We build ion implanters and need an oil-free cryogenic vacuum pump to bolt behind the process chamber's gate valve.
It will run from the helium compressor already in our machine.

1. Volume: 600 a year.
2. The inlet mates with our valve: 279.4 mm flange, eight 21 mm holes on 241.3 mm. The pump may hang in any attitude.
3. Nothing further than 580 mm from the inlet face or 270 mm from the pump's axis. Mass at most 24 kg.
4. Pumping speed at least 3,600 L/s for water, 1,300 L/s for air and 2,000 L/s for hydrogen.
5. Coldest surfaces below 20 K within two hours of starting; base pressure 10⁻⁹ mbar.
6. The compressor gives about 2 g/s of helium at 20 bar and takes it back at 6 bar, through size-8 self-sealing couplings (1-20 UNEF). Helium parts must hold 20 bar with a factor of 2 on yield. Hoses may pull 50 N sideways on a coupling's end.
7. The compressor also supplies two-phase 130 V, 60 Hz, up to 120 W.
8. Roughing port KF25. Purge port 1/8 NPT, for nitrogen at 65 °C and 50 L/min.
9. When the pump warms up shut, it must vent itself, starting between 0.1 and 0.3 bar gauge, then reseal.
10. Our monitor reads the cold end with a sensor driven at 10 microamps.
11. 10,000 hours between services. The refrigerator's wearing seals must be changeable without opening the vacuum side, with 350 mm free behind the pump.
12. No oil, paint or zinc facing the vacuum. RoHS applies.
13. The inlet must be protected in transit.
14. The maker is a vacuum-equipment machine shop. It will not buy casting dies or moulds, and one fitter with ordinary bench gauges must be able to set up the drive.

The designer's answer:

**What the inlet allows**

A bore of 200 mm fits inside the valve's bolt circle. That is 315 cm², and at room temperature it admits at most 14.7 L/s of water vapour or 11.7 L/s of air per cm²: 4,630 and 3,680 L/s. Water sticks to anything near 80 K, so the first surface that it meets can catch it. Air must get past that surface to something below 20 K, and 1,300 L/s means that 35% of what enters has to stay. Hydrogen doesn't freeze at these temperatures and needs cold charcoal.

So I need two temperatures: a shield near 80 K, and inside it an array below 20 K. If every cold surface were black, the room would send 315 cm² × 0.046 W/cm² = 14.5 W through the inlet. The shield must take nearly all of it.

A closed chevron screen over the whole mouth shades the array best, but passes only about a quarter of the air, some 920 L/s. I use five conical louvres reaching only to about 108 mm in the shield's 188 mm mouth. They shade the array's 106 mm flat top, and the open ring round them lets air through to the fins. The price is that some room heat and some water reach the cold array. I estimate 0.2 W when clean and four times that when iced.

**In line or across**

The refrigerator is 298 mm from cold tip to warm flange, with 170 mm of drive behind. Mounted across the vessel, even with its tip against the far wall of the shield, it would reach 298 + 170 − 94 = 374 mm from the axis. The limit is 270. I put it on the axis and stand only the motor crosswise. The pump then ends 521 mm behind the inlet face.

**The refrigerator**

A Gifford-McMahon machine suits a remote compressor: a displacer moves gas between the warm and cold ends while valves switch the pressure. The bores are 50 and 22 mm and the stroke is 25.4. The first stage sweeps (1,963 − 380) mm² × 25.4 = 40 cm³, the second 9.7 cm³. With a 14 bar swing at 72 cycles a minute, gross cooling is 68 W and 16 W before losses. Filling those volumes at 77 and 20 K takes about 1.2 g/s, which leaves part of the 2 g/s for the regenerators' voids.

The cylinders are 304L with walls of 0.97 mm. The first conducts about 4.5 W from the warm end; doubling its wall would double that. Hoop stress at 20 bar is 2.0 × 25 / 0.97 = 52 MPa, against 170 for annealed steel. They are turned, vacuum-brazed to the copper heat stations and the base, then honed. The displacers are phenolic laminate, which conducts little. Bronze gauze fills the first. Lead shot would be the natural filling for the second, but RoHS limits it, so I use 86 g of bismuth shot. Bismuth stores less heat below 20 K, and that is the main doubt in this design.

**Moving the displacers**

The 8 mm rod feels 14 bar × 50 mm² = 70 N. I allow 150 N with seal drag and regenerator pressure drop. At a 12.7 mm throw that is 1.9 N m.

A connecting rod of 40 mm, about what the crankcase has room for, would lean 18.5° and push the rod sideways with 50 N. In a Scotch yoke the roller's offset gives only a moment, which two guides 104 mm apart take with 18 N each. The yoke is heat-treated steel and the guides are PEEK, because they run dry in helium.

For valves, a rotary disc has fewer pieces. But 14 bar on a 30 mm disc presses it down with 990 N; at a friction of 0.1 and a 10 mm radius that adds 1 N m, and the total passes the 2.8 N m of the 100 W synchronous motor I can buy. I use two poppets on PEEK seats, opened by rockers from two opposed eccentrics. The exhaust needs up to 148 N to open, 209 N at its cam, or 0.25 N m.

The eccentrics throw 1.2 mm. With 0.3 mm of lash the lift is 0.9 × 41/29 = 1.27 mm, and each valve is open for about 151° of the turn, so the two never overlap. The rockers pivot on eccentric posts, which the fitter turns by their ends above the motor plate, with a dial gauge on the poppet.

The motor runs inside the return helium. No shaft passes to the air, and the housing's joints are sealed with static O-rings.

**Cold sheet metal**

The shield is 1.5 mm spun copper. If all 14.5 W arrived at its rim, the rim would be about 8 K warmer than the heat station. Louvres and fins are spun too; the tools are simple mandrels and the shape only needs corner radii. Seven fins carry charcoal on their sheltered inner faces for hydrogen. All this copper sheet is nickel-plated, except that the shield is black inside. Indium foil fills the screwed joints of the shield and arrays.

**Vessel and ports**

The shell is 1.5 mm 304L, rolled and seam-welded, with square ends for the girth welds. It would buckle at about 15 bar by the usual short-cylinder formula. Flange and base are turned from plate. The inlet O-ring is stretched 1.6% over its groove's inner wall, so it stays in place facing down.

A tee on the base carries roughing and purge, and a tube takes the nitrogen into the shield. The relief valve stands on an elbow whose inner end is 20 mm proud of the base, above melt water when the inlet faces up. Its spring gives 1.8 N/mm × 7.5 mm = 13.5 N on a 677 mm² seal: 0.2 bar. A silicon diode on the second station serves the monitor.

Crankcase, motor plate and cap are milled or turned from aluminium stock, since there are no casting dies. Only their outsides are painted. Motor, bearings, seals, couplings, sight glass and feedthroughs are bought.

**Order of assembly**

Braze and hone the cold finger; weld on the elbow, shell and flange. Build the crankcase with guides, yoke, valves and displacers. Turn its neck upward, so that the rockers will lie on their cams, and slide in the motor plate with motor, crank and rockers. Bolt it down, set the lash, and close the housing. Slide the drive into the cylinders from behind. Fit diode, shield, cold array and louvres through the inlet. Last come the tee, the relief valve and a flat cover tied over the inlet.

**Check against the brief**

- Volume: no process needs a casting die or a mould. But 600 a year is about 12 a week, and the shop's machining, furnace and fitting hours are still to be worked out.
- Inlet pattern: 279.4 mm, eight 21 mm holes on 241.3 mm. Met. Any attitude: the relief's moving parts shift its opening by only about 0.01 bar, but the standpipe helps only with the inlet up. Warming in other attitudes is to be tested.
- Room: 521 of 580 mm long and 241 of 270 mm from the axis at the supply coupling. Met.
- Mass: 21.4 of 24 kg. Met.
- Water: the shield's mouth alone catches 278 cm² × 14.7 = 4,080 L/s, against 3,600. Met by calculation.
- Air and hydrogen: estimated at 1,500 and 2,400 L/s. To be tested.
- Below 20 K in two hours, and 10⁻⁹ mbar: to be tested, the first because of the bismuth, and because cooling the array's 1 kg of copper takes 1.4 hours even at the gross 16 W. The losses must be worked out first.
- Helium flow and couplings: both couplings are size 8, 1-20 UNEF, met; flow to be tested with the real regenerators.
- 20 bar with a factor of 2: the four M6 motor-plate screws carry 4,100 N each, 204 MPa against 450 if they are ordered in class 70, a factor of 2.2. The sight glass is rated at 40 bar. I haven't worked out the crankcase's flat walls or the heat stations' annealed copper, so this is to be tested at proof pressure.
- Hose pull: worst at the supply tube's foot, 50 N × 173 mm / 161 mm³ = 54 MPa, or 58 with the twist from its 80 mm offset, against 170. With 20 bar inside, one of the foot's two M4 screws may then carry about 600 N, 68 MPa against at least 210. Met.
- Power: 100 of 120 W. Met. The drive needs 2.15 N m of the motor's 2.8 if my 150 N on the rod holds, which is to be tested.
- KF25 and 1/8 NPT: a 40 mm KF flange and a 1/8-27 thread, met. Purge gas leaves through six 4 mm holes at about 11 m/s. FKM and indium stand its 65 °C; the charcoal's epoxy is still to be chosen for it.
- Self-venting: 0.2 bar; the spring's force would have to be nearly half out to leave 0.1 to 0.3. Met by calculation; resealing on a dirty ring is to be tested.
- Monitor: the diode works at 10 microamps, as asked; its voltage curve must still be matched to the monitor's.
- 10,000 hours: with 150 N on the rod the lower main bearing sees under 900 N, about 20,000 hours by catalogue rating. But that rating assumes good lubrication, and this helium is dry. Bearings, seals and guides are to be tested.
- Seal change: the cylinders stay brazed in the vessel, and the drive draws back 290 of the 350 mm free. Met.
- Clean surfaces and RoHS: met by the materials, if the solder is lead-free, the outside zinc has no hexavalent chromium and the shield's black is an oxide, not paint.
- Transit cover and bench setting: 5 mm of aluminium covers the inlet, and the lash needs only spanners and a dial gauge. Met.

design.py (build123d, millimetres) builds the pieces and their assembly, and ends with product, the parts list, where each made piece names the folder of its shop programs. Its other words: bodies: what moves as one, the first standing still; joins: how the copies of a body hold; joints: a tree, each at 0 in the pose drawn; after: joints that move first; stops: copies that meet at the end of a range; loops: pins that close a linkage; followers: pushed along until they touch; springs: their two ends; order: each copy with the way it comes from, and how far; show: about six seconds of the product at work; stands: false if it is held, hung or bolted down; mounted: what a wall, door or bench holds; along: threaded on before the wire is fixed; part_of: the larger machine; in_place: wound, tied or threaded where it sits; yearly: how many are made in a year; spec: the ratings, loads, sizes and flows of such a product; turn: leaves its place by turning; harnesses: wires and cables with their ends, holds and runs, cut to length. Part 1 of 3:

FILE: design.py
from math import cos, radians, sin, sqrt, tan

from build123d import *


CLEAR = {3: 3.4, 4: 4.5, 5: 5.5, 6: 6.6}  # clearance holes by screw size
PLAY, SNUG, TIGHT_PEEK, BRAZE, K5, M5 = 0.05, 0.03, 0.06, 0.06, 0.006, 0.011  # fits, on the shaft's diameter
M4_TAP, NECK_TAP, PLATE_TAP, TAIL_TAP, SIDE_TAP = (9, 11), (10, 12.5), (14, 17), 11, 22  # tapped and drilled depths
DOWEL_D, DOWEL_L, DOWEL_SEAT, DOWEL_HOLE, DOWEL_DEPTH = 4, 16, 3.98, 4.1, 9.5  # ISO 2338
NECK_DOWELS, PLATE_DOWELS = ([(x, y), (x, -y)] for x, y in ((0, 49), (8, 42.5)))  # off centre, the plate goes on one way only
RUN_OUT, UNDERCUT = 2, 0.5  # thread reliefs
BREAK = 0.5  # edge chamfer
FOIL, LOCK_WASHER = 0.1, (3.1, 6.2, 0.8)  # indium, and the DIN 127 washers that follow its creep

# O-rings: bore, cord
INLET_RING, NECK_RING, MOTOR_RING, GLASS_RING, TEE_RING = (204, 3.5), (80, 2), (97, 2), (36, 2), (22, 2)
PORT_RING, COLLAR_RING, SLEEVE_RING, STEM_RING, BARREL_RING = (12, 1.5), (14.5, 1.5), (11.5, 1.5), (5.5, 1.5), (26, 1.5)
RELIEF_RING, STRETCH = (25, 3.5), 0.15
INLET_GROOVE = (207.3, 217.1, 2.6)  # its inner wall stretches the ring 1.6%, which keeps it in at any attitude

# Vessel: x runs from the inlet face toward the drive
FLANGE_D, FLANGE_T, FLANGE_PCD, FLANGE_HOLE, FLANGE_HOLES = 279.4, 11, 241.3, 21, 8  # 6-inch ANSI
AXIS, HOLE_START = FLANGE_D / 2, 180 / FLANGE_HOLES
COVER_T, COVER_HOLE, TIES = 5, 16, 4
SHELL_D, SHELL_T, SHELL_X, SEAM_X, BASE_X = 203.2, 1.5, 4, 338, 351
SHELL_BORE = SHELL_D - 2 * SHELL_T
BASE_T, DIODE_PORT, FEED_HOLE, STANDPIPE = 17, 78, 9, 20
FEED_D, FEED_T, FEED_SCREWS = 34, 5, 19
POWER_PINS, FEED_PINS, CUP_L = (5, 4, 45), (6, 6), 2  # pin circles and solder cups
PIPE_D, PIPE_BORE, PIPE_SEAT = 19.05, 15.85, 19.1  # 3/4-inch tube
PORT, PORT_PITCH, PORT_COLLAR = 12, 1.5, 18  # plugs and receptacles

# Roughing and purge tee
TEE_X, TEE_Y, TEE_ARM = 389, -78, 19
TEE_FLANGE_D, TEE_FLANGE_T, TEE_SCREWS = 44, 5, 25.4
KF_Y, KF_D, KF_RIM, KF_RECESS, KF_DEPTH, KF_WEB = -120, 40, 3, 26.2, 2.5, 3.9  # KF25
KF_L = TEE_Y - TEE_ARM - KF_Y - KF_WEB / 2
FITTING_L, NPT, NPT_PITCH, NPT_L, NPT_CORE = 20, 10.29, 0.941, 8, 8.6  # 1/8-27 NPT at its mouth, and its tap drill
NPT_END = NPT - NPT_L / 16
PURGE_D, PURGE_WALL, PURGE_L, PURGE_LAP = 6.35, 0.9, 243, 5

# Vessel relief valve; heights are above the pump's axis
RELIEF_X, RELIEF_Y, RELIEF_Z, ELBOW_Z, ELBOW_R, SOCKET = 387, 83, 35, -8, 25, 4
VENT_D, VENT_T, VENT_SCREWS, BARREL_D, BARREL_H = 57, 6, 32, 32, 20
KNURL_D, KNURL_H, LID_D, LID_T, LID_GAP = 34, 11, 33, 4.5, 3.1
SEAT_THREAD, SEAT_PITCH, SEAT_L, SEAT_HOLE, SEAT_PCD, SEAT_BOWL, SEAT_WELL = 26, 1.5, 8, 4, 17, (28, 2), (10, 2)
RELIEF_LIFT, STEM_D, STEM_THREAD, STEM_NECK, SEAT_NECK, LID_TAP = 3, 4, 4, (2.3, 1), (23.8, 2.5), (1, 2.2)
LID_GROOVE, LID_LIP, STEM_COLLAR = (26, 3), 27.6, 6.5  # the O-ring must stretch 10% to pass the lip
RELIEF_SPRING = dict(wire=0.9, outer=9, active_coils=6, free_length=21.5, fitted_length=14)  # lifts at 0.2 bar
BLEED_D, BLEED_Z = 1, -5.5  # vents the poppet's blind thread
WASHER_T, CLIP_GROOVE, CLIP_T, STEM_TIP = 1, 3.2, 0.6, 3  # DIN 6799

# Cold finger: bore, outside, station face, station flange, its thickness, sleeve, its end, screw circle
BORE1, TUBE1, STATION1_X, STATION1_D, STATION1_T, SLEEVE1_D, SLEEVE1_L, STATION1_PCD = 50, 52, 180, 74, 8, 58, 60, 66
BORE2, TUBE2, STATION2_X, STATION2_D, STATION2_T, SLEEVE2_D, SLEEVE2_L, STATION2_PCD = 22, 24, 53, 46, 8, 28, 56, 37
COLLAR_D, LIP_D, LIP_T, DIODE_T = 55, 57, 3, 4
WETTED_D, WETTED_L = 22.2, 40  # bare copper round the second displacer's nose over its whole stroke, and the hone's run-out
TUBE1_X, END2_X = STATION1_X + STATION1_T, STATION2_X + STATION2_T
TUBE2_X = END2_X + WETTED_L

# Displacers, measured from their cold ends
THROW, END_GAP, CRANK_ANGLE = 12.7, 1, 155
DISP1_D, DISP1_L, REGEN1_D, REGEN1_Z, PLENUM1, PORTS1 = 49.7, 123, 43, 28, (34, 22), (6, 3, 25)
DISP2_D, DISP2_L, REGEN2_D, REGEN2_Z, PLENUM2, PORTS2 = 21.8, 94, 17, 12.5, (12, 7.5), (4, 2, 10)
CAP_PITCH, CAP_THREAD, SEAL_W, LAND_L, LAND1_D, LAND2_D, FILTER_T = 1, 8, 4, 4.2, 46, 19, 2
CAP1_L, CAP1_HOLE, CAP1_PCD, CAP1_PLENUM = 12, 5, 28, (38, 2)
SHOT_L, FELT_D, FELT_T, SPRING_WELL = 64.5, 17.5, 2, 12
FELT_Z = REGEN2_Z + FILTER_T + SHOT_L
BED_TOP = FELT_Z + FELT_T + FILTER_T
LINK_L = TUBE1_X - END2_X - DISP2_L
LINK_NECK, LINK_SOCKET, LINK_BORE, LINK_PIN, LINK_PIN_Z = 16, 17, 9, 5, 8
PORT_GROOVE = (DISP1_D - 3, PORTS1[2] - 2, PORTS1[2] + 2)
PIN_X, PIN_Y = THROW * cos(radians(CRANK_ANGLE)), THROW * sin(radians(CRANK_ANGLE))
DISP1_X, DISP2_X = (x + END_GAP + THROW + PIN_X for x in (TUBE1_X, END2_X))

# Spun arrays, on the mandrel: centre hole, flat, rim, depth, sheet, corner radius
SHIELD = dict(hole=50, flat=188, rim=188, depth=172, t=1.5, bend=8)
TOP_PLATE = dict(hole=6, flat=106, rim=130, depth=12, t=1.5, bend=4)
FIN = dict(hole=70, flat=104, rim=128, depth=12, t=0.8, bend=4)
# The louvres shade the top plate's flat, and gas reaches the fins through the open ring round them
LOUVRES = [dict(hole=d, flat=d + 6, rim=d + 19, depth=16, t=0.8, bend=2) for d in range(24, 89, 16)]
FINS, FIN_PITCH, CHARCOAL_HOLE = 7, 14, 84
RAIL_R, RAIL_W, RAIL_T, RAIL_FOOT, TAB_L, TAB_W, TAB_WINDOW, TAB_RELIEF = 33.5, 18, 1, 12.5, 8.5, 8, (11, 10), 0.5
RAILS, TAB_PCD, FOOT_PCD = (3, 60), 77, 81  # fin brackets: number and first angle, rivet circles
TABS = [FIN_PITCH * (k + 1) - FIN["t"] for k in range(FINS)]
FIN_RIVET, FOOT_RIVET, FIN_RIVET_HOLE = (2, RAIL_T + FIN["t"]), (3, RAIL_T + FOIL + TOP_PLATE["t"]), 2.1  # diameter, grip
SPIDER_X, SPIDER_T, SPIDER_D, SPIDER_HUB, SPIDER_PCD, SPOKE_W = 8, 2, 180, 30, 170, 10
BRACKET_T, BRACKET_TAB, BRACKET_LEG, RIVET_D, RIVET_HOLE, RIVETS, RIVET_GRIP = 2, 14, 24, 3, 3.1, (11, 19), 3.6
BRACKET_X, BRACKET_R = SPIDER_X + SPIDER_T + FOIL, SHIELD["rim"] / 2 - 0.1
SHIELD_X = STATION1_X - FOIL - SHIELD["t"]
PURGE_HOLE, WIRE_HOLE, WIRE_SLOT, WIRE_R, CLINCH_HOLE = 12, 10, 4, 32, 4.2

# Drive: sizes are from where the motor's axis crosses the pump's
MOTOR_X = 433
FRONT = BASE_X - MOTOR_X
CASE_W, CASE_NARROW, CASE_TOP, CASE_BOTTOM, STEP_FAR, STEP_NEAR, HEEL_X, HEEL_Z = 106, 89, 47, -27, 15, 3, -32, -44
NECK_D, BOSS_D, BOSS_END = 110, 25.4, 80
NECK_BOLT, NOTCH, NOTCH_R, LUG_T = (37.5, 31.5), (27.5, 23.5), 4.5, 8  # y, z
SIDE_PORT, SAFETY_PORT = (-28, 23), (-25, 26)  # x, z
SAFETY_D, SAFETY_TAP = 5, (11.3, 13.6)  # the helium relief valve sees the cylinder, where both poppets can trap cold gas
SAFETY_FROM, SAFETY_TO = Vector(FRONT - 3, 21, 7), Vector(SAFETY_PORT[0] - 3, 41.5, SAFETY_PORT[1])
SAFETY_SPOT = (8, 6)  # spot face square to the slanted passage: diameter, and its floor along the passage
STEP_R = 10.5
CAVITY, CAVITY_R, FLOOR = 74, 14, -8
WINDOW_D, GLASS_D, GLASS_T, CUSHION_T, BEZEL_D, BEZEL_T, BEZEL_PCD = 32, 45, 10, 0.5, 63, 14, 54  # DIN 7080 disc, ground to +-0.05
GLASS_GAP = 0.2  # the ring bottoms on the crankcase, and the glass floats between O-ring and cushion
GLASS_Z = CASE_BOTTOM - GLASS_GAP
PLATE_TOP, PLATE_SCREWS, CAN_D, CAP_Z, CAP_D, CAP_T = 60, 90, 105.5, 133, 130, 14
CAN_BORE, SPIGOT_D, SPIGOT_H, PILOT_D, MOTOR_PCD, GAS_HOLE, GAS_PCD = 94, 93.8, 2, 25, 50, 7, 78
PLATE_T, CAP_TOP, MOTOR_Z = PLATE_TOP - CASE_TOP, CAP_Z + CAP_T, PLATE_TOP + SPIGOT_H
TIE_R, TIE_SPREAD, TIE_SINK = 57, 12, (10, 2)
TIE_BOLTS = [(TIE_R * cos(radians(a + b)), TIE_R * sin(radians(a + b))) for a in range(45, 360, 90) for b in (-TIE_SPREAD, TIE_SPREAD)]
POWER_X, RETURN_X, RETURN_D, RETURN_T, RETURN_PCD = 34.5, -31, 40, 6, 28
EARTH_AT, EARTH_LUG = (10, 32), 0.8  # inside the cap

# Helium lines
LINE_D, LINE_BORE, LINE_SEAT, HUB_D = 12.7, 8.5, 12.75, 15.5  # 1/2-inch tube
ADAPTER_Z, ADAPTER_D, ADAPTER_L, ADAPTER_AF, ADAPTER_HEX = 171, 20.5, 21.5, 25.4, 7
NOSE, NOSE_PITCH, NOSE_L, NOSE_NECK = 19.05, 1.27, 9, 17.2  # 3/4-20
COUPLING, COUPLING_L = 25.4, 34.5  # size 8 self-sealing half, 1-20 UNEF
SUPPLY_X, SUPPLY_Y, SUPPLY_KNEE, SUPPLY_BEND, SUPPLY_R = -67, -68.5, 84, 62, 32
FOOT_L, FOOT_W, FOOT_T, FOOT_R, FOOT_SCREWS = 30, 26.5, 7, 4, [(9, 10.5), (-9, -10.5)]
SUPPLY_Z = CASE_TOP + FOOT_T - SOCKET

# Crank, yoke and rods
WEB_D, WEB_Z, WEB_T, CRANK_HUB, STUB_D, CAM_SPACER = 38, 6.5, 6.5, 14.5, 10, 17.4
SHAFT_D, SHAFT_SOCKET, SHAFT_END, SHAFT_PIN, SHAFT_PIN_Z, STUB_PIN_Z = 9.525, 9.6, 30, 3, 43, WEB_Z + WEB_T / 2
LOWER_BEARING, UPPER_BEARING, LOWER_Z, UPPER_Z = (20, 32, 7, 23.8), (15, 32, 9, 20.4), 33, 50  # 6804, 6002
SHAFT_COLLAR, SHAFT_WAIST, SHAFT_TOP = (23, 2), 18, UPPER_Z + UPPER_BEARING[2]
HOUSING_D, HOUSING_L, HOUSING_BORE, PIN_ACCESS = 40, 14.5, 31.98, 4  # the main bearings' boss under the motor plate, bored N6
CAM_BEARING, DRIVE_BEARING, ECCENTRIC = (17, 26, 5, 19.9), (8, 22, 7, 12.5), 1.2  # 6803, 608
EXHAUST_CAM, INLET_CAM, CAM_SHOULDER, PIN_SEAT = 14.5, 25, 19, 7.98
YOKE, YOKE_R, YOKE_T, SLOT, SLOT_R, SLOT_LEAD = (46, 64), 14, 12, (22.06, 49), 6, 1
YOKE_PIN, YOKE_SEAT, YOKE_PIN_X, PAD_Y = 3, 2.98, 19, 28
YOKE_HOLES = [(YOKE_PIN_X, 0), (0, PAD_Y), (-YOKE_PIN_X, 0), (0, -PAD_Y)]
ROD_D, ROD_START, ROD_THREAD, ROD_THREAD_L, ROD_NECK, TAIL_L = 8, 14.5, 6, 11, 4.6, 43
ROD_SOCKET, ROD_FLOOR, ROD_LEAD = 7, 14, 2  # blind, 3 behind the roller's tracks
ROD_L = MOTOR_X + PIN_X - ROD_START - (DISP1_X + DISP1_L + CAP1_L)
GUIDE, TAIL_GUIDE, GLAND_D, GLAND_WASHER = (14, 25), (12, 12), 20, 2
CIRCLIP_D, CIRCLIP_T, CIRCLIP_GROOVE = 21, 1, (1.5, 2.6)  # DIN 472
GLAND_DEPTH = CIRCLIP_GROOVE[1] + GLAND_WASHER
GUIDE_START = GLAND_DEPTH + LAND_L
GUIDE_DEPTH, TAIL_SEAT = GUIDE_START + GUIDE[1], CAVITY / 2 + TAIL_GUIDE[1] + 1

# Helium valves, measured from their seats, and rockers
VALVE_Y, INLET_Z, EXHAUST_Z, SEAT_X, LASH, VALVE_LIFT = 12, 26.5, 17.5, -77, 0.3, 1.4
VALVE_D, VALVE_L, VALVE_BORE, VALVE_COLLAR, VALVE_WELL, VALVE_PORT = 14, 35, 8, 15, 17, 6
VALVE_GROOVES, GROOVE_W, VENT_SLOT = (2.5, 19), 2, (5, 24)
VALVE_MOUTH, MOUTH_DEPTH, SUPPLY_GROOVE = 18, SEAT_X - FRONT + 0.5, 13
RETAINER, RETAINER_RECESS, RETAINER_TAP, RETAINER_Z = (5.3, 15, 1), 16, (10.5, 13), (INLET_Z + EXHAUST_Z) / 2  # one washer bridges both seats
VALVE_PORT_Z = SUPPLY_X - SEAT_X
GALLERY_D, GALLERY_L = VALVE_BORE + 1, VALVE_PORT_Z + 4  # the stem seal passes the seat's and the ports' edges unsqueezed
STEM_LEAD = 1.8  # 15.5 degree lead-in from gallery to bore, ISO 3601-2
HEAD_D, HEAD_T, WAIST_D, PISTON, PISTON_GROOVE = 9.6, 2.5, 4.5, (16, 34), 22
VALVE_SPRING = dict(wire=1.4, outer=11.6, active_coils=4, free_length=18, fitted_length=12)
VALVE_WASHER = VALVE_L + VALVE_SPRING["fitted_length"]
ROCKER_W, ROCKER_T, ROCKER_HUB, ROCKER_BORE, PIVOT_Y, TOE_D, TOE_LEAD = 9, 8, 13, 8, 29, 11, 1.5
PIVOT_X, ROCKER_L = -(CAM_BEARING[1] + ROCKER_W) / 2 - LASH, PIVOT_Y + VALVE_Y
TOE = TOE_D - ROCKER_W / 2
STEM_END = PIVOT_X - TOE - SEAT_X
POST_D, POST_BODY, POST_SEAT, POST_GROOVE, POST_CLIP_T = 6, 10, 10, 4, 0.7
POST_THROW, POST_THREAD, POST_NECK, POST_END, POST_FLATS = 1, 5, 3.8, 18.3, (4, 2.5)  # a quarter turn either way moves the lash by 0.3
POSTS = [(PIVOT_X, -side * (PIVOT_Y + POST_THROW)) for side in (1, -1)]
BAY, BAY_R, BAYS = (50, 34), 8.5, [(-27, 39), (-27, -39)]  # spanner room under the motor
VALVES = [(1, INLET_Z), (-1, EXHAUST_Z)]  # side, height

UP, FLIP = (Align.CENTER, Align.CENTER, Align.MIN), Rot(180, 0, 0)


def disc(d, z0, z1, mode=Mode.ADD):
    with Locations((0, 0, min(z0, z1))):
        Cylinder(d / 2, abs(z1 - z0), align=UP, mode=mode)


def bore(d, z0, z1):
    disc(d, z0, z1, Mode.SUBTRACT)


def taper(d0, d1, z0, z1, mode=Mode.ADD):
    with Locations((0, 0, z0)):
        Cone(d0 / 2, d1 / 2, z1 - z0, align=UP, mode=mode)


def lead_in(d, z):
    taper(d + 2 * BREAK, d, z, z + BREAK, Mode.SUBTRACT)


def block(x, y, z, mode=Mode.ADD):
    with Locations((x[0], y[0], z[0])):
        Box(x[1] - x[0], y[1] - y[0], z[1] - z[0], align=Align.MIN, mode=mode)


def make_ring(inner, outer, length):
    with BuildPart() as p:
        disc(outer, 0, length)
        if inner:
            bore(inner, 0, length)
    return p.part


def groove(inner, outer, z, width):
    with Locations((0, 0, z)):
        add(make_ring(inner, outer, width), mode=Mode.SUBTRACT)


def hexagon(af, height):
    """A hexagon with its corners turned off at 30 degrees."""
    with BuildPart() as p:
        with BuildSketch():
            RegularPolygon(af / 2, 6, major_radius=False)
        extrude(amount=height)
        r, drop = 0.49 * af, 0.1 * af * tan(radians(30))
        with BuildSketch(Plane.XZ):
            Polygon((0, 0), (r, 0), (r + 0.1 * af, drop), (r + 0.1 * af, height - drop), (r, height), (0, height), align=None)
        revolve(axis=Axis.Z, mode=Mode.INTERSECT)
    return p.part


def rims(p, *circles):
    """The round edges at the given diameters and heights."""
    return [e for e in p.edges().filter_by(GeomType.CIRCLE) for d, z in circles
            if abs(2 * e.radius - d) < 0.001 and abs(e.arc_center.Z - z) < 0.001]


def gland(ring):
    """Inside, outside and depth of a face groove that squeezes this O-ring by a quarter."""
    d, cord = ring
    return d - 0.2 * cord, d + 2.6 * cord, 0.75 * cord


def recess(ring):
    """Diameter and depth of a plain recess for this O-ring."""
    d, cord = ring
    return d + 2 * cord + 1, cord - 0.35


def face_groove(ring, z, way=-1):
    inner, outer, depth = gland(ring)
    groove(inner, outer, min(z, z + way * depth), depth)


def port(d, depth, ring=PORT_RING):
    """A hole under z = 0 with an O-ring's recess at its mouth."""
    bore(d, -depth, 0)
    bore(recess(ring)[0], -recess(ring)[1], 0)


def tapped(d, depths):
    """A blind thread under z = 0."""
    bore(d, -depths[0], 0)
    bore({4: 3.3, 5: 4.2, 6: 5}[d], -depths[1], 0)


def circle_of(d, n, start=0):
    return [(d / 2 * cos(radians(start + 360 * k / n)), d / 2 * sin(radians(start + 360 * k / n))) for k in range(n)]


def corners(x, y):
    return [(x, y), (-x, y), (-x, -y), (x, -y)]


def radial(n, z):
    """n places round the axis, each with its z pointing outward."""
    return [Pos(0, 0, z) * Rot(0, 0, 360 * k / n) * Rot(0, 90, 0) for k in range(n)]


# Vessel

def make_inlet_flange():
    with BuildPart() as p:
        disc(FLANGE_D, 0, FLANGE_T)
        bore(SHELL_BORE, 0, FLANGE_T)
        bore(SHELL_D + 0.2, SHELL_X, FLANGE_T)  # weld socket
        chamfer(rims(p, (FLANGE_D, 0), (FLANGE_D, FLANGE_T), (SHELL_BORE, 0)), BREAK)
        groove(*INLET_GROOVE[:2], 0, INLET_GROOVE[2])
        with Locations(circle_of(FLANGE_PCD, FLANGE_HOLES, HOLE_START)):
            bore(FLANGE_HOLE, 0, FLANGE_T)
        chamfer(rims(p, (FLANGE_HOLE, 0), (FLANGE_HOLE, FLANGE_T)), BREAK)
    return p.part


def make_shipping_cover():
    with BuildPart() as p:
        disc(FLANGE_D, 0, COVER_T)
        with Locations(circle_of(FLANGE_PCD, TIES, HOLE_START)):
            bore(COVER_HOLE, 0, COVER_T)
    return p.part


def make_cable_tie(tail):
    t, cover, flange = 1.2, (FLANGE_PCD + COVER_HOLE) / 2 - 0.2, (FLANGE_PCD + FLANGE_HOLE) / 2 - 0.2
    with BuildPart() as p:
        with BuildSketch():
            held = Polygon((-COVER_T, cover), (0, cover), (FLANGE_T, flange), (FLANGE_T, AXIS), (-COVER_T, AXIS), align=None)
            offset(amount=t)
            add(held, mode=Mode.SUBTRACT)
        with BuildSketch():
            with BuildLine():
                JernArc((FLANGE_T, AXIS + t), (1, 0), 240, -tail / 4)
                offset(amount=t, side=Side.RIGHT)
            make_face()
        extrude(amount=1.8, both=True, dir=(0, 0, 1))
        block((FLANGE_T, FLANGE_T + 4.6), (AXIS - 2.6, AXIS + 3.8), (-3.1, 3.1))
    return p.part


def make_shell():
    return make_ring(SHELL_BORE, SHELL_D, SEAM_X - SHELL_X)


def make_base_plate():
    """Its outer face is z = 0; its x points down in the pump."""
    with BuildPart() as p:
        disc(SHELL_D, SEAM_X - BASE_X, 0)
        disc(SHELL_BORE - 0.2, -BASE_T, 0)
        chamfer(rims(p, (SHELL_D, 0), (SHELL_D, SEAM_X - BASE_X), (SHELL_BORE - 0.2, -BASE_T)), 0.8)
        bore(COLLAR_D, -BASE_T, 0)
        bore(LIP_D + 0.2, -LIP_T, 0)
        with Locations(corners(NECK_BOLT[1], NECK_BOLT[0])):
            tapped(6, NECK_TAP)
        with Locations((0, TEE_Y)):
            bore(PIPE_BORE, -BASE_T, 0)
            face_groove(TEE_RING, 0)
            with GridLocations(TEE_SCREWS, TEE_SCREWS, 2, 2):
                tapped(4, M4_TAP)
        with Locations(NECK_DOWELS):
            bore(DOWEL_HOLE, -DOWEL_DEPTH, 0)
        with Locations((-ELBOW_Z, RELIEF_Y)):
            bore(PIPE_SEAT, -BASE_T, 0)
        with Locations((DIODE_PORT, 0)):
            bore(FEED_HOLE, -BASE_T, 0)
            face_groove(PORT_RING, 0)
            with GridLocations(FEED_SCREWS, FEED_SCREWS, 2, 2):
                tapped(4, M4_TAP)
    return p.part


def make_tee_flange():
    with BuildPart() as p:
        disc(TEE_FLANGE_D, 0, TEE_FLANGE_T)
        chamfer(p.edges().filter_by(GeomType.CIRCLE), BREAK)
        disc(PIPE_D, 0, TEE_X - TEE_ARM - BASE_X)
        bore(PIPE_BORE, 0, TEE_X - BASE_X)
        with GridLocations(TEE_SCREWS, TEE_SCREWS, 2, 2):
            bore(CLEAR[4], 0, TEE_FLANGE_T)
    return p.part


def make_tee():
    """Butt-weld tube tee; its branch is pulled out along z."""
    r = PIPE_D / 2 - 0.1
    with BuildPart() as p:
        for z, flare in (2, 4), (9, 3.5), (11, 1.2), (14, 0):
            with BuildSketch(Plane.XY.offset(z)):
                Ellipse(r + flare * (z > 2), r - 0.3 * (z == 2))
        loft()
        disc(2 * r, 14, TEE_ARM)
        Cylinder(PIPE_D / 2, 2 * TEE_ARM, rotation=(0, 90, 0))
        Cylinder(PIPE_BORE / 2, 2 * TEE_ARM, rotation=(0, 90, 0), mode=Mode.SUBTRACT)
        bore(PIPE_BORE - 0.2, 0, TEE_ARM)
    return p.part


def kf_flange(hub, length):
    back = KF_RIM + (KF_D - hub) / 2 * tan(radians(15))
    with BuildPart() as p:
        with BuildSketch(Plane.XZ):
            Polygon((0, 0), (KF_D / 2, 0), (KF_D / 2, KF_RIM), (hub / 2, back), (hub / 2, length), (0, length), align=None)
        revolve(axis=Axis.Z)
        bore(KF_RECESS, 0, KF_DEPTH)
    return p.part


def make_roughing_flange():
    with BuildPart() as p:
        add(kf_flange(PIPE_D, KF_L))
        bore(PIPE_BORE, 0, KF_L)
    return p.part


def make_centring_ring():
    with BuildPart() as p:
        Cylinder(13, 8)
        Cylinder(14, KF_WEB)
        bore(24, -4, 4)
    return p.part


def make_centring_seal():
    """The 5 mm cord as the flanges squeeze it."""
    with BuildPart() as p:
        with BuildSketch(Plane.XZ), Locations((16.8, 0)):
            RectangleRounded(5.6, KF_WEB, 1.5)
        revolve(axis=Axis.Z)
    return p.part


def make_clamp_half():
    """One jaw of the KF25 clamp: the hinge link at -x, the forked lug at +x."""
    with BuildPart() as p:
        Cylinder(27.5, 16)
        fillet(p.edges().filter_by(GeomType.CIRCLE), 1.5)
        with BuildSketch(), Locations((3, 6)):
            RectangleRounded(77, 10, 3)
        extrude(amount=7.5, both=True)
        split(bisect_by=Plane.ZX.offset(1))
        with BuildSketch(Plane.XZ):
            Polygon((0, -10.33), (21, -4.7), (21, 4.7), (0, 10.33), align=None)
        revolve(axis=Axis.Z, mode=Mode.SUBTRACT)
        bore(32, -8, 8)
        for x in (-36, -27.6), (29, 42):
            block(x, (0, 12), (-2.6, 2.6), Mode.SUBTRACT)
        block((-35, -27.5), (0, 9.5), (-2, 2))
        with Locations((-31, 6)):
            Cylinder(2, 17)
    return p.part


def make_clamp_bolt():
    with BuildPart() as p:
        disc(5, -26, 11)
        disc(8, 11, 12.5)
        disc(11, -21, -11)
        with BuildSketch(Plane.XZ):
            for side in -1, 1:
                SlotCenterPoint((side * 8, -22), (side * 11, -27), 9)
        extrude(amount=1.2, both=True)
    return p.part


def make_purge_fitting():
    with BuildPart() as p:
        disc(PIPE_D, 0, FITTING_L)
        chamfer(rims(p, (PIPE_D, FITTING_L)), 1)
        bore(PURGE_D + PLAY, 0, FITTING_L)
        bore(NPT_CORE, PURGE_LAP, FITTING_L)
        bore(NPT_END, FITTING_L - NPT_L, FITTING_L)
    return p.part


def make_purge_tube():
    return make_ring(PURGE_D - 2 * PURGE_WALL, PURGE_D, PURGE_L)


def make_dust_cap():
    with BuildPart() as p:
        disc(PIPE_D + 3, -15, 1.5)
        fillet(rims(p, (PIPE_D + 3, 1.5)), 3)
        disc(2, 1.5, 2)
        bore(PIPE_D - 0.6, -15, 0)
    return p.part


def bent_tube(d, inside, radius, *way):
    with BuildPart() as p:
        with BuildLine() as path:
            FilletPolyline(*way, radius=radius)
        with BuildSketch(Plane(way[0], z_dir=Vector(way[1]) - Vector(way[0]))):
            Circle(d / 2)
            Circle(inside / 2, mode=Mode.SUBTRACT)
        sweep(path=path.wire())
    return p.part


# It stands proud of the base inside, above melt water and loose charcoal
ELBOW = [(BASE_X - BASE_T - STANDPIPE - RELIEF_X, 0, 0), (0, 0, 0), (0, 0, RELIEF_Z + SOCKET - ELBOW_Z)]


def make_elbow():
    return bent_tube(PIPE_D, PIPE_BORE, ELBOW_R, *ELBOW)


def make_relief_body():
    with BuildPart() as p:
        disc(VENT_D, 0, VENT_T)
        chamfer(p.edges().filter_by(GeomType.CIRCLE), BREAK)
        disc(BARREL_D, 0, BARREL_H - 2)
        taper(BARREL_D, BARREL_D - 0.8, BARREL_H - 2, BARREL_H)
        bore(PIPE_BORE, 0, BARREL_H)
        bore(PIPE_SEAT, 0, SOCKET)
        bore(SEAT_THREAD - SEAT_PITCH, VENT_T, BARREL_H)
        with Locations((0, 0, BARREL_H)):
            port(SEAT_THREAD, SEAT_L + 2, BARREL_RING)
        with GridLocations(VENT_SCREWS, VENT_SCREWS, 2, 2):
            bore(4, 0, VENT_T)  # M4, for the exhaust adapter
    return p.part


def make_relief_seat():
    with BuildPart() as p:
        disc(KNURL_D, 0, KNURL_H)
        disc(SEAT_THREAD, -SEAT_L, 0)
        groove(SEAT_NECK[0], SEAT_THREAD + 1, -SEAT_NECK[1], SEAT_NECK[1])
        chamfer(rims(p, (KNURL_D, 0), (KNURL_D, KNURL_H)), BREAK)
        chamfer(rims(p, (SEAT_THREAD, -SEAT_L)), 1)
        bore(STEM_D, -SEAT_L, KNURL_H)
        bore(SEAT_WELL[0], -SEAT_L, SEAT_WELL[1] - SEAT_L)
        bore(SEAT_BOWL[0], KNURL_H - SEAT_BOWL[1], KNURL_H)
        with Locations(circle_of(SEAT_PCD, 6)):
            bore(SEAT_HOLE, -SEAT_L, KNURL_H)
    return p.part


def make_relief_poppet():
    """Its O-ring is stretched into the groove under z = 0."""
    with BuildPart() as p:
        disc(LID_D, 0, LID_T)
        chamfer(rims(p, (LID_D, LID_T)), 1.5)
        disc(LID_GROOVE[0], -LID_GROOVE[1], 0)
        disc(LID_LIP, -STEM_THREAD, -LID_GROOVE[1])
        chamfer(rims(p, (LID_LIP, -STEM_THREAD)), 0.7)
        bore(3, -STEM_THREAD, LID_TAP[0])
        bore(2.5, -STEM_THREAD, LID_TAP[1])
    return p.part


WELL_FLOOR = SEAT_WELL[1] - SEAT_L - KNURL_H - LID_GAP
RELIEF_STOP, RELIEF_WASHER = WELL_FLOOR - RELIEF_LIFT, WELL_FLOOR - RELIEF_SPRING["fitted_length"]


def make_relief_stem():
    with BuildPart() as p:
        disc(STEM_D - 0.1, RELIEF_WASHER - STEM_TIP, -STEM_THREAD)
        disc(STEM_COLLAR, RELIEF_WASHER + BREAK, RELIEF_STOP)
        disc(3, -STEM_THREAD, 0)
        groove(STEM_NECK[0], STEM_D, -STEM_THREAD, STEM_NECK[1])
        groove(CLIP_GROOVE, STEM_D, RELIEF_WASHER - WASHER_T - CLIP_T, CLIP_T + PLAY)
        chamfer(rims(p, (3, 0)), 0.3)
        bore(BLEED_D, BLEED_Z - BLEED_D, 0)
        with Locations(radial(1, BLEED_Z)):
            bore(BLEED_D - 0.2, -STEM_D, STEM_D)
    return p.part


# Cold finger and displacers

def make_first_cylinder():
    end = BASE_X - TUBE1_X
    with BuildPart() as p:
        disc(TUBE1 - BRAZE, 0, end)
        disc(COLLAR_D - BRAZE, end - BASE_T, end)
        disc(LIP_D, end - LIP_T, end)
        bore(BORE1, 0, end)
        chamfer(rims(p, (BORE1, end)), 1)
    return p.part


def make_second_cylinder():
    with BuildPart() as p:
        add(make_ring(BORE2, TUBE2 - BRAZE, TUBE1_X - TUBE2_X))
        chamfer(rims(p, (BORE2, TUBE1_X - TUBE2_X)), BREAK)
    return p.part


def make_first_station():
    with BuildPart() as p:
        disc(STATION1_D, 0, STATION1_T)
        disc(SLEEVE1_D, 0, SLEEVE1_L)
        bore(TUBE1, STATION1_T, SLEEVE1_L)
        bore(TUBE2, 0, STATION1_T)
        with Locations(circle_of(STATION1_PCD, 6, 30)):
            bore(3, 0, STATION1_T)
        with BuildSketch():  # the diode's leads lie here, under the shield
            SlotCenterPoint((STATION1_D / 2, 0), (WIRE_R, 0), WIRE_SLOT)
        extrude(amount=STATION1_T, mode=Mode.SUBTRACT)
    return p.part


STATION2_HOLES = [*circle_of(STATION2_PCD, 4, 45), (STATION2_PCD / 2, 0)]


def make_second_station():
    with BuildPart() as p:
        disc(STATION2_D, 0, STATION2_T)
        disc(SLEEVE2_D, 0, SLEEVE2_L)
        bore(WETTED_D, STATION2_T, SLEEVE2_L)
        bore(TUBE2, STATION2_T + WETTED_L, SLEEVE2_L)
        with Locations(STATION2_HOLES):
            bore(3, 0, STATION2_T)
    return p.part


def displacer(d, length, room, floor, plenum, ports):
    """Gas leaves the regenerator by the ports and runs along the relieved nose to the cold end."""
    count, size, z = ports
    with BuildPart() as p:
        disc(d - 0.6, 0, length)
        disc(d, floor, length)
        chamfer(rims(p, (d - 0.6, 0)), BREAK)
        bore(room, floor, length)
        bore(room + CAP_PITCH, length - CAP_THREAD - 2, length)
        bore(plenum[0], plenum[1], floor)
        with Locations(radial(count, z)):
            bore(size, 0, d)
    return p.part


def make_first_displacer():
    with BuildPart() as p:
        add(displacer(DISP1_D, DISP1_L, REGEN1_D, REGEN1_Z, PLENUM1, PORTS1))
        groove(PORT_GROOVE[0], DISP1_D, PORT_GROOVE[1], PORT_GROOVE[2] - PORT_GROOVE[1])
        bore(LINK_NECK, 0, LINK_SOCKET)
        bore(LINK_BORE, 0, REGEN1_Z)
        with Locations(radial(1, LINK_PIN_Z)):
            bore(LINK_PIN, -DISP1_D, DISP1_D)
    return p.part


def make_second_displacer():
    return displacer(DISP2_D, DISP2_L, REGEN2_D, REGEN2_Z, PLENUM2, PORTS2)


def displacer_plug(room, land, d, length):
    """Screws into a displacer below z = 0 and traps the seal on its land."""
    thread = room + CAP_PITCH
    with BuildPart() as p:
        disc(thread, -CAP_THREAD, 0)
        groove(room - UNDERCUT, thread + 1, -RUN_OUT, RUN_OUT)
        disc(land, 0, LAND_L)
        disc(d, LAND_L, length)
        chamfer(rims(p, (thread, -CAP_THREAD), (d, length)), 0.7)
    return p.part


def make_displacer_cap():
    with BuildPart() as p:
        add(displacer_plug(REGEN1_D, LAND1_D, DISP1_D - 0.3, CAP1_L))
        bore(ROD_THREAD, -CAP_THREAD, CAP1_L)
        bore(CAP1_PLENUM[0], -CAP_THREAD, CAP1_PLENUM[1] - CAP_THREAD)
        with Locations(circle_of(CAP1_PCD, 6)):
            bore(CAP1_HOLE, -CAP_THREAD, CAP1_L)
    return p.part


SPRING_FLOOR = BED_TOP + VALVE_SPRING["fitted_length"] - DISP2_L


def make_displacer_link():
    with BuildPart() as p:
        add(displacer_plug(REGEN2_D, LAND2_D, DISP2_D, LINK_L))
        disc(LINK_NECK - 0.2, LINK_L, LINK_L + 2 * LINK_PIN_Z)
        bore(LINK_BORE, -CAP_THREAD, LINK_L + 2 * LINK_PIN_Z)
        bore(SPRING_WELL, -CAP_THREAD, SPRING_FLOOR)
        with Locations(radial(1, LINK_L + LINK_PIN_Z)):
            bore(LINK_PIN + PLAY, -LINK_NECK, LINK_NECK)
    return p.part


def make_felt_pad():
    """Tight in the displacer's bore, it follows the shot as a spring keeps that packed."""
    return make_ring(0, FELT_D, FELT_T)


# Arrays

def dish(hole, flat, rim, depth, t, bend, side=Side.RIGHT):
    with BuildPart() as p:
        with BuildSketch(Plane.XZ):
            with BuildLine():
                FilletPolyline((hole / 2, 0), (flat / 2, 0), (rim / 2, depth), radius=bend)
                offset(amount=t, side=side)
            make_face()
        revolve(axis=Axis.Z)
    return p.part


STATION1_HOLES = [(CLEAR[3], circle_of(STATION1_PCD, 6, 30)), (WIRE_HOLE, [(-SLEEVE1_D / 2, 0)])]
SHIELD_HOLES = [*STATION1_HOLES, (PURGE_HOLE, [(0, TEE_Y)])]


def make_shield():
    with BuildPart() as p:
        add(dish(**SHIELD))
        for d, places in SHIELD_HOLES:
            with Locations(places):
                bore(d, -SHIELD["t"], 0)
        for z in RIVETS:
            with Locations(radial(4, SHIELD_X - BRACKET_X - z)):
                bore(RIVET_HOLE, 0, SHIELD["rim"])
    return p.part


def make_shield_bracket():
    """Its heel is the origin; the tab points to -x."""
    with BuildPart() as p:
        with BuildSketch(Plane.XZ):
            with BuildLine():
                FilletPolyline((-BRACKET_TAB, 0), (0, 0), (0, BRACKET_LEG), radius=2 * BRACKET_T)
                offset(amount=BRACKET_T, side=Side.LEFT)
            make_face()
        extrude(amount=SPOKE_W / 2, both=True)
        with Locations((SPIDER_PCD / 2 - BRACKET_R, 0)):
            bore(CLINCH_HOLE, 0, BRACKET_T)
        for z in RIVETS:
            with Locations(radial(1, z)):
                bore(RIVET_HOLE, -BRACKET_T, 0)
    return p.part


def make_spider():
    with BuildPart() as p:
        with BuildSketch():
            Circle(SPIDER_HUB / 2)
            for angle in 0, 90:
                RectangleRounded(SPIDER_D, SPOKE_W, 2, rotation=angle)
            with Locations(circle_of(SPIDER_PCD, 4)):
                Circle(CLEAR[3] / 2, mode=Mode.SUBTRACT)
        extrude(amount=SPIDER_T)
    return p.part


def make_louvre(k):
    return dish(**LOUVRES[k])


TOP_HOLES = [(CLEAR[3], STATION2_HOLES), (RIVET_HOLE, circle_of(FOOT_PCD, *RAILS))]  # the fifth vents the diode's thread


def make_top_plate():
    with BuildPart() as p:
        add(dish(**TOP_PLATE))
        for d, places in TOP_HOLES:
            with Locations(places):
                bore(d, -TOP_PLATE["t"], 0)
    return p.part


def make_fin():
    with BuildPart() as p:
        add(dish(**FIN))
        with Locations(circle_of(TAB_PCD, *RAILS)):
            bore(FIN_RIVET_HOLE, -FIN["t"], 0)
    return p.part


def make_charcoal():
    return dish(CHARCOAL_HOLE, FIN["flat"], FIN["rim"] - 2, FIN["depth"] - 1, 2.5, FIN["bend"], Side.LEFT)


def make_fin_bracket():
    """A rail along z with a foot for the top plate, and a lanced tab for each fin; x points away from the cold finger."""
    t = RAIL_T
    with BuildPart() as p:
        block((-t, RAIL_FOOT), (-RAIL_W / 2, RAIL_W / 2), (FOIL, TABS[-1]))
        fillet(p.edges().filter_by(Axis.Y).group_by(Axis.Z)[0].sort_by(Axis.X)[0], 2 * t)
        with BuildSketch(Plane.XZ), Locations((0, FOIL + t)):
            RectangleRounded(2 * RAIL_FOOT, 2 * TABS[-1], t, align=Align.MIN)
        extrude(amount=RAIL_W, both=True, mode=Mode.SUBTRACT)
        with Locations([(0, 0, z - 2 * t - TAB_RELIEF) for z in TABS]):
            Box(2 * t, TAB_WINDOW[1], TAB_WINDOW[0], align=UP, mode=Mode.SUBTRACT)
        for z in TABS:
            with BuildSketch(Plane.XZ):
                with BuildLine():
                    FilletPolyline((-t, z - 2 * t - TAB_RELIEF), (-t, z), (TAB_L, z), radius=2 * t)
                    offset(amount=t, side=Side.RIGHT)
                make_face()
            extrude(amount=TAB_W / 2, both=True)
        with Locations([(TAB_PCD / 2 - RAIL_R, 0, z) for z in TABS]):
            bore(FIN_RIVET_HOLE, -t, 0)
        with Locations((FOOT_PCD / 2 - RAIL_R, 0, FOIL)):
            bore(RIVET_HOLE, 0, t)
    return p.part

# Drive

def make_crankcase():
    w, n = CASE_W / 2, CASE_NARROW / 2
    with BuildPart() as p:
        block((-w, w), (-w, w), (CASE_BOTTOM, CASE_TOP))
        for y, z in (w, STEP_FAR), (-n, STEP_NEAR):
            with BuildSketch(Plane.XZ.offset(-y)), Locations((-w, z)):
                RectangleRounded(2 * CASE_W, CASE_W, STEP_R, align=(Align.MIN, Align.MAX))
            extrude(amount=w - n, mode=Mode.SUBTRACT)
        block((-w, HEEL_X), (-n, n), (HEEL_Z, 0))
        with Locations(Plane.YZ):
            disc(NECK_D, FRONT, -w)
            disc(BOSS_D, w, BOSS_END)
        split(bisect_by=Plane.XY.offset(CASE_TOP), keep=Keep.BOTTOM)
        for z in NOTCH[1], -NOTCH[1]:  # room for the neck bolts
            with BuildSketch(Plane.XY.offset(z)), Locations([((FRONT + LUG_T - w) / 2, side * (NOTCH[0] + w / 2)) for side in (-1, 1)]):
                RectangleRounded(-w - FRONT - LUG_T, w, NOTCH_R)
            extrude(amount=2 * z, mode=Mode.SUBTRACT)
        with BuildSketch(Plane.XY.offset(FLOOR)):
            RectangleRounded(CAVITY, CAVITY, CAVITY_R)
        extrude(amount=CASE_TOP - FLOOR, mode=Mode.SUBTRACT)
        face_groove(MOTOR_RING, CASE_TOP)
        with Locations((0, 0, CASE_TOP)), GridLocations(PLATE_SCREWS, PLATE_SCREWS, 2, 2):
            tapped(6, PLATE_TAP)
        with Locations((SUPPLY_X, VALVE_Y, CASE_TOP)):
            port(VALVE_PORT, CASE_TOP - INLET_Z)
            with Locations(FOOT_SCREWS):
                tapped(4, M4_TAP)
        bore(WINDOW_D, CASE_BOTTOM, FLOOR)
        face_groove(GLASS_RING, GLASS_Z, 1)
        with Locations(Pos(0, 0, CASE_BOTTOM) * FLIP), Locations(circle_of(BEZEL_PCD, 6, 30)):
            tapped(4, M4_TAP)
        with Locations(Plane.YZ):
            face_groove(NECK_RING, FRONT, 1)
            bore(GUIDE[0], FRONT, FRONT + GUIDE_DEPTH)
            bore(GLAND_D, FRONT, FRONT + GLAND_DEPTH)
            bore(CIRCLIP_D, FRONT + CIRCLIP_GROOVE[0], FRONT + CIRCLIP_GROOVE[1])
            lead_in(GUIDE[0], FRONT + GLAND_DEPTH)
            bore(TAIL_GUIDE[0], FRONT, TAIL_SEAT)
            bore(PORT - PORT_PITCH, 0, BOSS_END)
            with Locations((0, 0, BOSS_END)):
                port(PORT, TAIL_TAP)
            with Locations([(side * VALVE_Y, z) for side, z in VALVES]):
                bore(VALVE_D, FRONT, 0)
                bore(VALVE_WELL, FRONT, SEAT_X + VALVE_COLLAR)
                bore(VALVE_MOUTH, FRONT, FRONT + MOUTH_DEPTH)
                lead_in(VALVE_WELL, FRONT + MOUTH_DEPTH)
                lead_in(VALVE_D, SEAT_X + VALVE_COLLAR)
            with Locations(Pos(0, RETAINER_Z, FRONT + MOUTH_DEPTH) * FLIP):
                bore(RETAINER_RECESS, 0, MOUTH_DEPTH)
                tapped(5, RETAINER_TAP)
            with Locations(corners(*NECK_BOLT)):
                bore(CLEAR[6], FRONT, FRONT + LUG_T)
        with Locations(SIDE_PORTS[:2]):
            port(PORT, SIDE_TAP)
        with Locations(SIDE_PORTS[2]):
            port(PORT, SAFETY_TAP[0])
            bore(PORT - PORT_PITCH, -SAFETY_TAP[1], 0)
        with Locations(Plane(SAFETY_FROM, z_dir=SAFETY_TO - SAFETY_FROM)):
            bore(SAFETY_SPOT[0], 0, SAFETY_SPOT[1])
            bore(SAFETY_D, 0, (SAFETY_TO - SAFETY_FROM).length)
        with Locations(DOWELS):
            bore(DOWEL_SEAT, -DOWEL_DEPTH, 0)
    return p.part


DOWELS = [*[Location((FRONT, y, 0), (0, -90, 0)) for _, y in NECK_DOWELS], *[Pos(x, y, CASE_TOP) for x, y in PLATE_DOWELS]]
SIDE_PORTS = [Location((SIDE_PORT[0], -CASE_W / 2, SIDE_PORT[1]), (90, 0, 0)), Location((0, CASE_NARROW / 2, 0), (-90, 0, 0)),
              Location((SAFETY_PORT[0], CASE_W / 2, SAFETY_PORT[1]), (-90, 0, 0))]


def make_motor_plate():
    top = PLATE_T + SPIGOT_H
    with BuildPart() as p:
        Box(CASE_W, CASE_W, PLATE_T, align=UP)
        disc(SPIGOT_D, 0, top)
        disc(HOUSING_D, -HOUSING_L, 0)
        with BuildSketch(Plane.XY.offset(PLATE_T)), Locations(BAYS):
            RectangleRounded(*BAY, BAY_R)
        extrude(amount=SPIGOT_H, mode=Mode.SUBTRACT)
        face_groove(MOTOR_RING, PLATE_T)
        bore(PILOT_D, 0, top)
        bore(HOUSING_BORE, -HOUSING_L, SHAFT_TOP - CASE_TOP)
        lead_in(HOUSING_BORE, -HOUSING_L)
        with Locations(radial(1, SHAFT_PIN_Z - CASE_TOP)):
            bore(PIN_ACCESS, -HOUSING_D, HOUSING_D)
        for d, places in ((CLEAR[6], corners(PLATE_SCREWS / 2, PLATE_SCREWS / 2)), (5, TIE_BOLTS), (CLEAR[5], circle_of(MOTOR_PCD, 4, 45)),
                          (GAS_HOLE, circle_of(GAS_PCD, 4, 45)), (POST_D, POSTS), (DOWEL_HOLE, PLATE_DOWELS)):
            with Locations(places):
                bore(d, 0, top)
    return p.part


def make_motor_tube():
    with BuildPart() as p:
        add(make_ring(CAN_BORE, CAN_D, CAP_Z - PLATE_TOP))
        chamfer(p.edges().filter_by(GeomType.CIRCLE), 0.3)
    return p.part


def make_motor_cap():
    with BuildPart() as p:
        disc(CAP_D, 0, CAP_T)
        chamfer(p.edges().filter_by(GeomType.CIRCLE), BREAK)
        disc(SPIGOT_D, -SPIGOT_H, 0)
        face_groove(MOTOR_RING, 0, 1)
        with Locations(TIE_BOLTS):
            bore(CLEAR[5], 0, CAP_T)
            bore(TIE_SINK[0], CAP_T - TIE_SINK[1], CAP_T)
        with Locations(Pos(*EARTH_AT, -SPIGOT_H) * FLIP):
            tapped(4, M4_TAP)
        with Locations((POWER_X, 0, CAP_T)):
            port(PORT, CAP_T + SPIGOT_H)
        with Locations((RETURN_X, 0, CAP_T)):
            port(LINE_BORE, CAP_T + SPIGOT_H)
            with Locations(circle_of(RETURN_PCD, 3, 90)):
                tapped(4, M4_TAP)
    return p.part


def make_window_ring():
    with BuildPart() as p:
        add(make_ring(WINDOW_D, BEZEL_D, BEZEL_T))
        chamfer(rims(p, (WINDOW_D, BEZEL_T), (BEZEL_D, BEZEL_T)), BREAK)
        bore(GLASS_D + 1, 0, GLASS_GAP + GLASS_T + CUSHION_T)
        with Locations(circle_of(BEZEL_PCD, 6, 30)):
            bore(CLEAR[4], 0, BEZEL_T)
    return p.part


def make_window_cushion():
    return make_ring(WINDOW_D, GLASS_D + 0.5, CUSHION_T)


def make_return_stub():
    end = ADAPTER_Z + SOCKET - CAP_TOP
    with BuildPart() as p:
        disc(RETURN_D, 0, RETURN_T)
        disc(HUB_D, 0, 12)
        taper(HUB_D, LINE_D, 12, 15.5)
        disc(LINE_D, 0, end)
        chamfer(rims(p, (RETURN_D, RETURN_T)), BREAK)
        bore(LINE_BORE, 0, end)
        with Locations(circle_of(RETURN_PCD, 3, 90)):
            bore(CLEAR[4], 0, RETURN_T)
    return p.part


def make_supply_foot():
    with BuildPart() as p:
        with BuildSketch():
            RectangleRounded(FOOT_W, FOOT_L, FOOT_R)
        extrude(amount=FOOT_T)
        bore(LINE_BORE, 0, FOOT_T)
        bore(LINE_SEAT, FOOT_T - SOCKET, FOOT_T)
        with Locations(FOOT_SCREWS):
            bore(CLEAR[4], 0, FOOT_T)
    return p.part


SUPPLY = [(0, y - VALVE_Y, z - SUPPLY_Z) for y, z in (
    (VALVE_Y, SUPPLY_Z), (VALVE_Y, SUPPLY_KNEE),
    (SUPPLY_Y, SUPPLY_KNEE + (VALVE_Y - SUPPLY_Y) / tan(radians(SUPPLY_BEND))), (SUPPLY_Y, ADAPTER_Z + SOCKET))]


def make_supply_tube():
    return bent_tube(LINE_D, LINE_BORE, SUPPLY_R, *SUPPLY)


def make_coupling_adapter():
    with BuildPart() as p:
        disc(HUB_D, 0, ADAPTER_L)
        disc(ADAPTER_D, 4.5, ADAPTER_L)
        disc(NOSE, ADAPTER_L, ADAPTER_L + NOSE_L)
        groove(NOSE_NECK, NOSE + 1, ADAPTER_L, RUN_OUT)
        chamfer(rims(p, (HUB_D, 0), (ADAPTER_D, 4.5), (NOSE, ADAPTER_L + NOSE_L)), 0.8)
        with Locations((0, 0, ADAPTER_L - ADAPTER_HEX)):
            add(hexagon(ADAPTER_AF, ADAPTER_HEX))
        bore(LINE_BORE, 0, ADAPTER_L + NOSE_L)
        bore(LINE_SEAT, 0, SOCKET)
    return p.part


def make_camshaft():
    """Runs in two bearings of the motor plate; the motor's shaft is clear in its socket and only turns it, by a cross pin."""
    with BuildPart() as p:
        disc(STUB_D + M5, WEB_Z, INLET_CAM)
        with Locations((0, ECCENTRIC)):
            disc(CAM_BEARING[0] + K5, INLET_CAM, LOWER_Z)
            disc(CAM_SHOULDER, INLET_CAM + CAM_BEARING[2], LOWER_Z)
        disc(SHAFT_COLLAR[0], LOWER_Z - SHAFT_COLLAR[1], LOWER_Z)
        disc(LOWER_BEARING[0] + K5, LOWER_Z, LOWER_Z + LOWER_BEARING[2])
        disc(SHAFT_WAIST, LOWER_Z, UPPER_Z)
        disc(UPPER_BEARING[0] + K5, UPPER_Z, SHAFT_TOP)
        chamfer(rims(p, (STUB_D + M5, WEB_Z), (LOWER_BEARING[0] + K5, LOWER_Z + LOWER_BEARING[2]), (UPPER_BEARING[0] + K5, SHAFT_TOP)), BREAK)
        bore(SHAFT_SOCKET, SHAFT_END - 1, SHAFT_TOP)
        with Locations(SHAFT_PINS):
            bore(SHAFT_PIN, -WEB_D, WEB_D)
    return p.part


SHAFT_PINS = [radial(4, SHAFT_PIN_Z)[0], radial(4, STUB_PIN_Z)[1]]


def make_crank():
    """Carries the exhaust eccentric, and is pressed and pinned on the camshaft once both valve bearings are on."""
    with BuildPart() as p:
        disc(WEB_D, WEB_Z, WEB_Z + WEB_T)
        disc(CRANK_HUB, WEB_Z, INLET_CAM)
        with Locations((0, -ECCENTRIC)):
            disc(CAM_SHOULDER, WEB_Z, EXHAUST_CAM)
            disc(CAM_BEARING[0] + K5, EXHAUST_CAM, EXHAUST_CAM + CAM_BEARING[2])
        bore(STUB_D, WEB_Z, INLET_CAM)
        with Locations((PIN_X, PIN_Y)):
            bore(PIN_SEAT, WEB_Z, EXHAUST_CAM)
        with Locations(SHAFT_PINS[1]):
            bore(SHAFT_PIN, -WEB_D, WEB_D)
    return p.part


def make_cam_spacer():
    return make_ring(CRANK_HUB + 0.1, CAM_SPACER, INLET_CAM - EXHAUST_CAM - CAM_BEARING[2] - PLAY)


def make_crank_pin():
    d, end = DRIVE_BEARING[0] + K5, WEB_Z + WEB_T - 0.5
    with BuildPart() as p:
        disc(d, -DRIVE_BEARING[2] / 2, end)
        disc(d + 3, -DRIVE_BEARING[2] / 2 - 1.5, -DRIVE_BEARING[2] / 2)
        chamfer(rims(p, (d, end)), BREAK)
    return p.part


def make_crank_spacer():
    return make_ring(DRIVE_BEARING[0] + 0.1, DRIVE_BEARING[0] + 3, WEB_Z - DRIVE_BEARING[2] / 2)


def make_yoke():
    with BuildPart() as p:
        with BuildSketch():
            RectangleRounded(*YOKE, YOKE_R)
            RectangleRounded(*SLOT, SLOT_R, mode=Mode.SUBTRACT)
            with Locations(YOKE_HOLES):
                Circle(YOKE_SEAT / 2, mode=Mode.SUBTRACT)
        extrude(amount=YOKE_T / 2, both=True)
        chamfer(p.faces().sort_by(Axis.Z)[-1].inner_wires().sort_by(SortBy.LENGTH)[-1].edges(), SLOT_LEAD)
        with Locations(radial(2, 0)):
            bore(ROD_SOCKET, ROD_FLOOR, YOKE[0])
    return p.part


def make_yoke_pad():
    """Rides over the crankcase's floor and keeps the yoke from rolling."""
    with BuildPart() as p:
        disc(2 * YOKE_PIN, FLOOR + YOKE_T / 2 + 0.2, 0)
        disc(YOKE_SEAT + TIGHT_PEEK, 0, 5)
        chamfer(rims(p, (YOKE_SEAT + TIGHT_PEEK, 5)), 0.3)
    return p.part


ROD_SPIGOT = YOKE[0] / 2 - ROD_START


def rod(length):
    """Its cross-drilled end is thinner than the rod seal's lips, and a 14 degree cone spreads them."""
    with BuildPart() as p:
        disc(ROD_SOCKET - SNUG, 0, ROD_SPIGOT)
        taper(ROD_SOCKET - SNUG, ROD_D - PLAY, ROD_SPIGOT, ROD_SPIGOT + ROD_LEAD)
        disc(ROD_D - PLAY, ROD_SPIGOT + ROD_LEAD, length)
        chamfer(rims(p, (ROD_SOCKET - SNUG, 0), (ROD_D - PLAY, length)), 0.4)
        with Locations(radial(1, YOKE_PIN_X - ROD_START)):
            bore(YOKE_PIN, -ROD_D, ROD_D)
    return p.part


def make_tail_rod():
    return rod(TAIL_L)
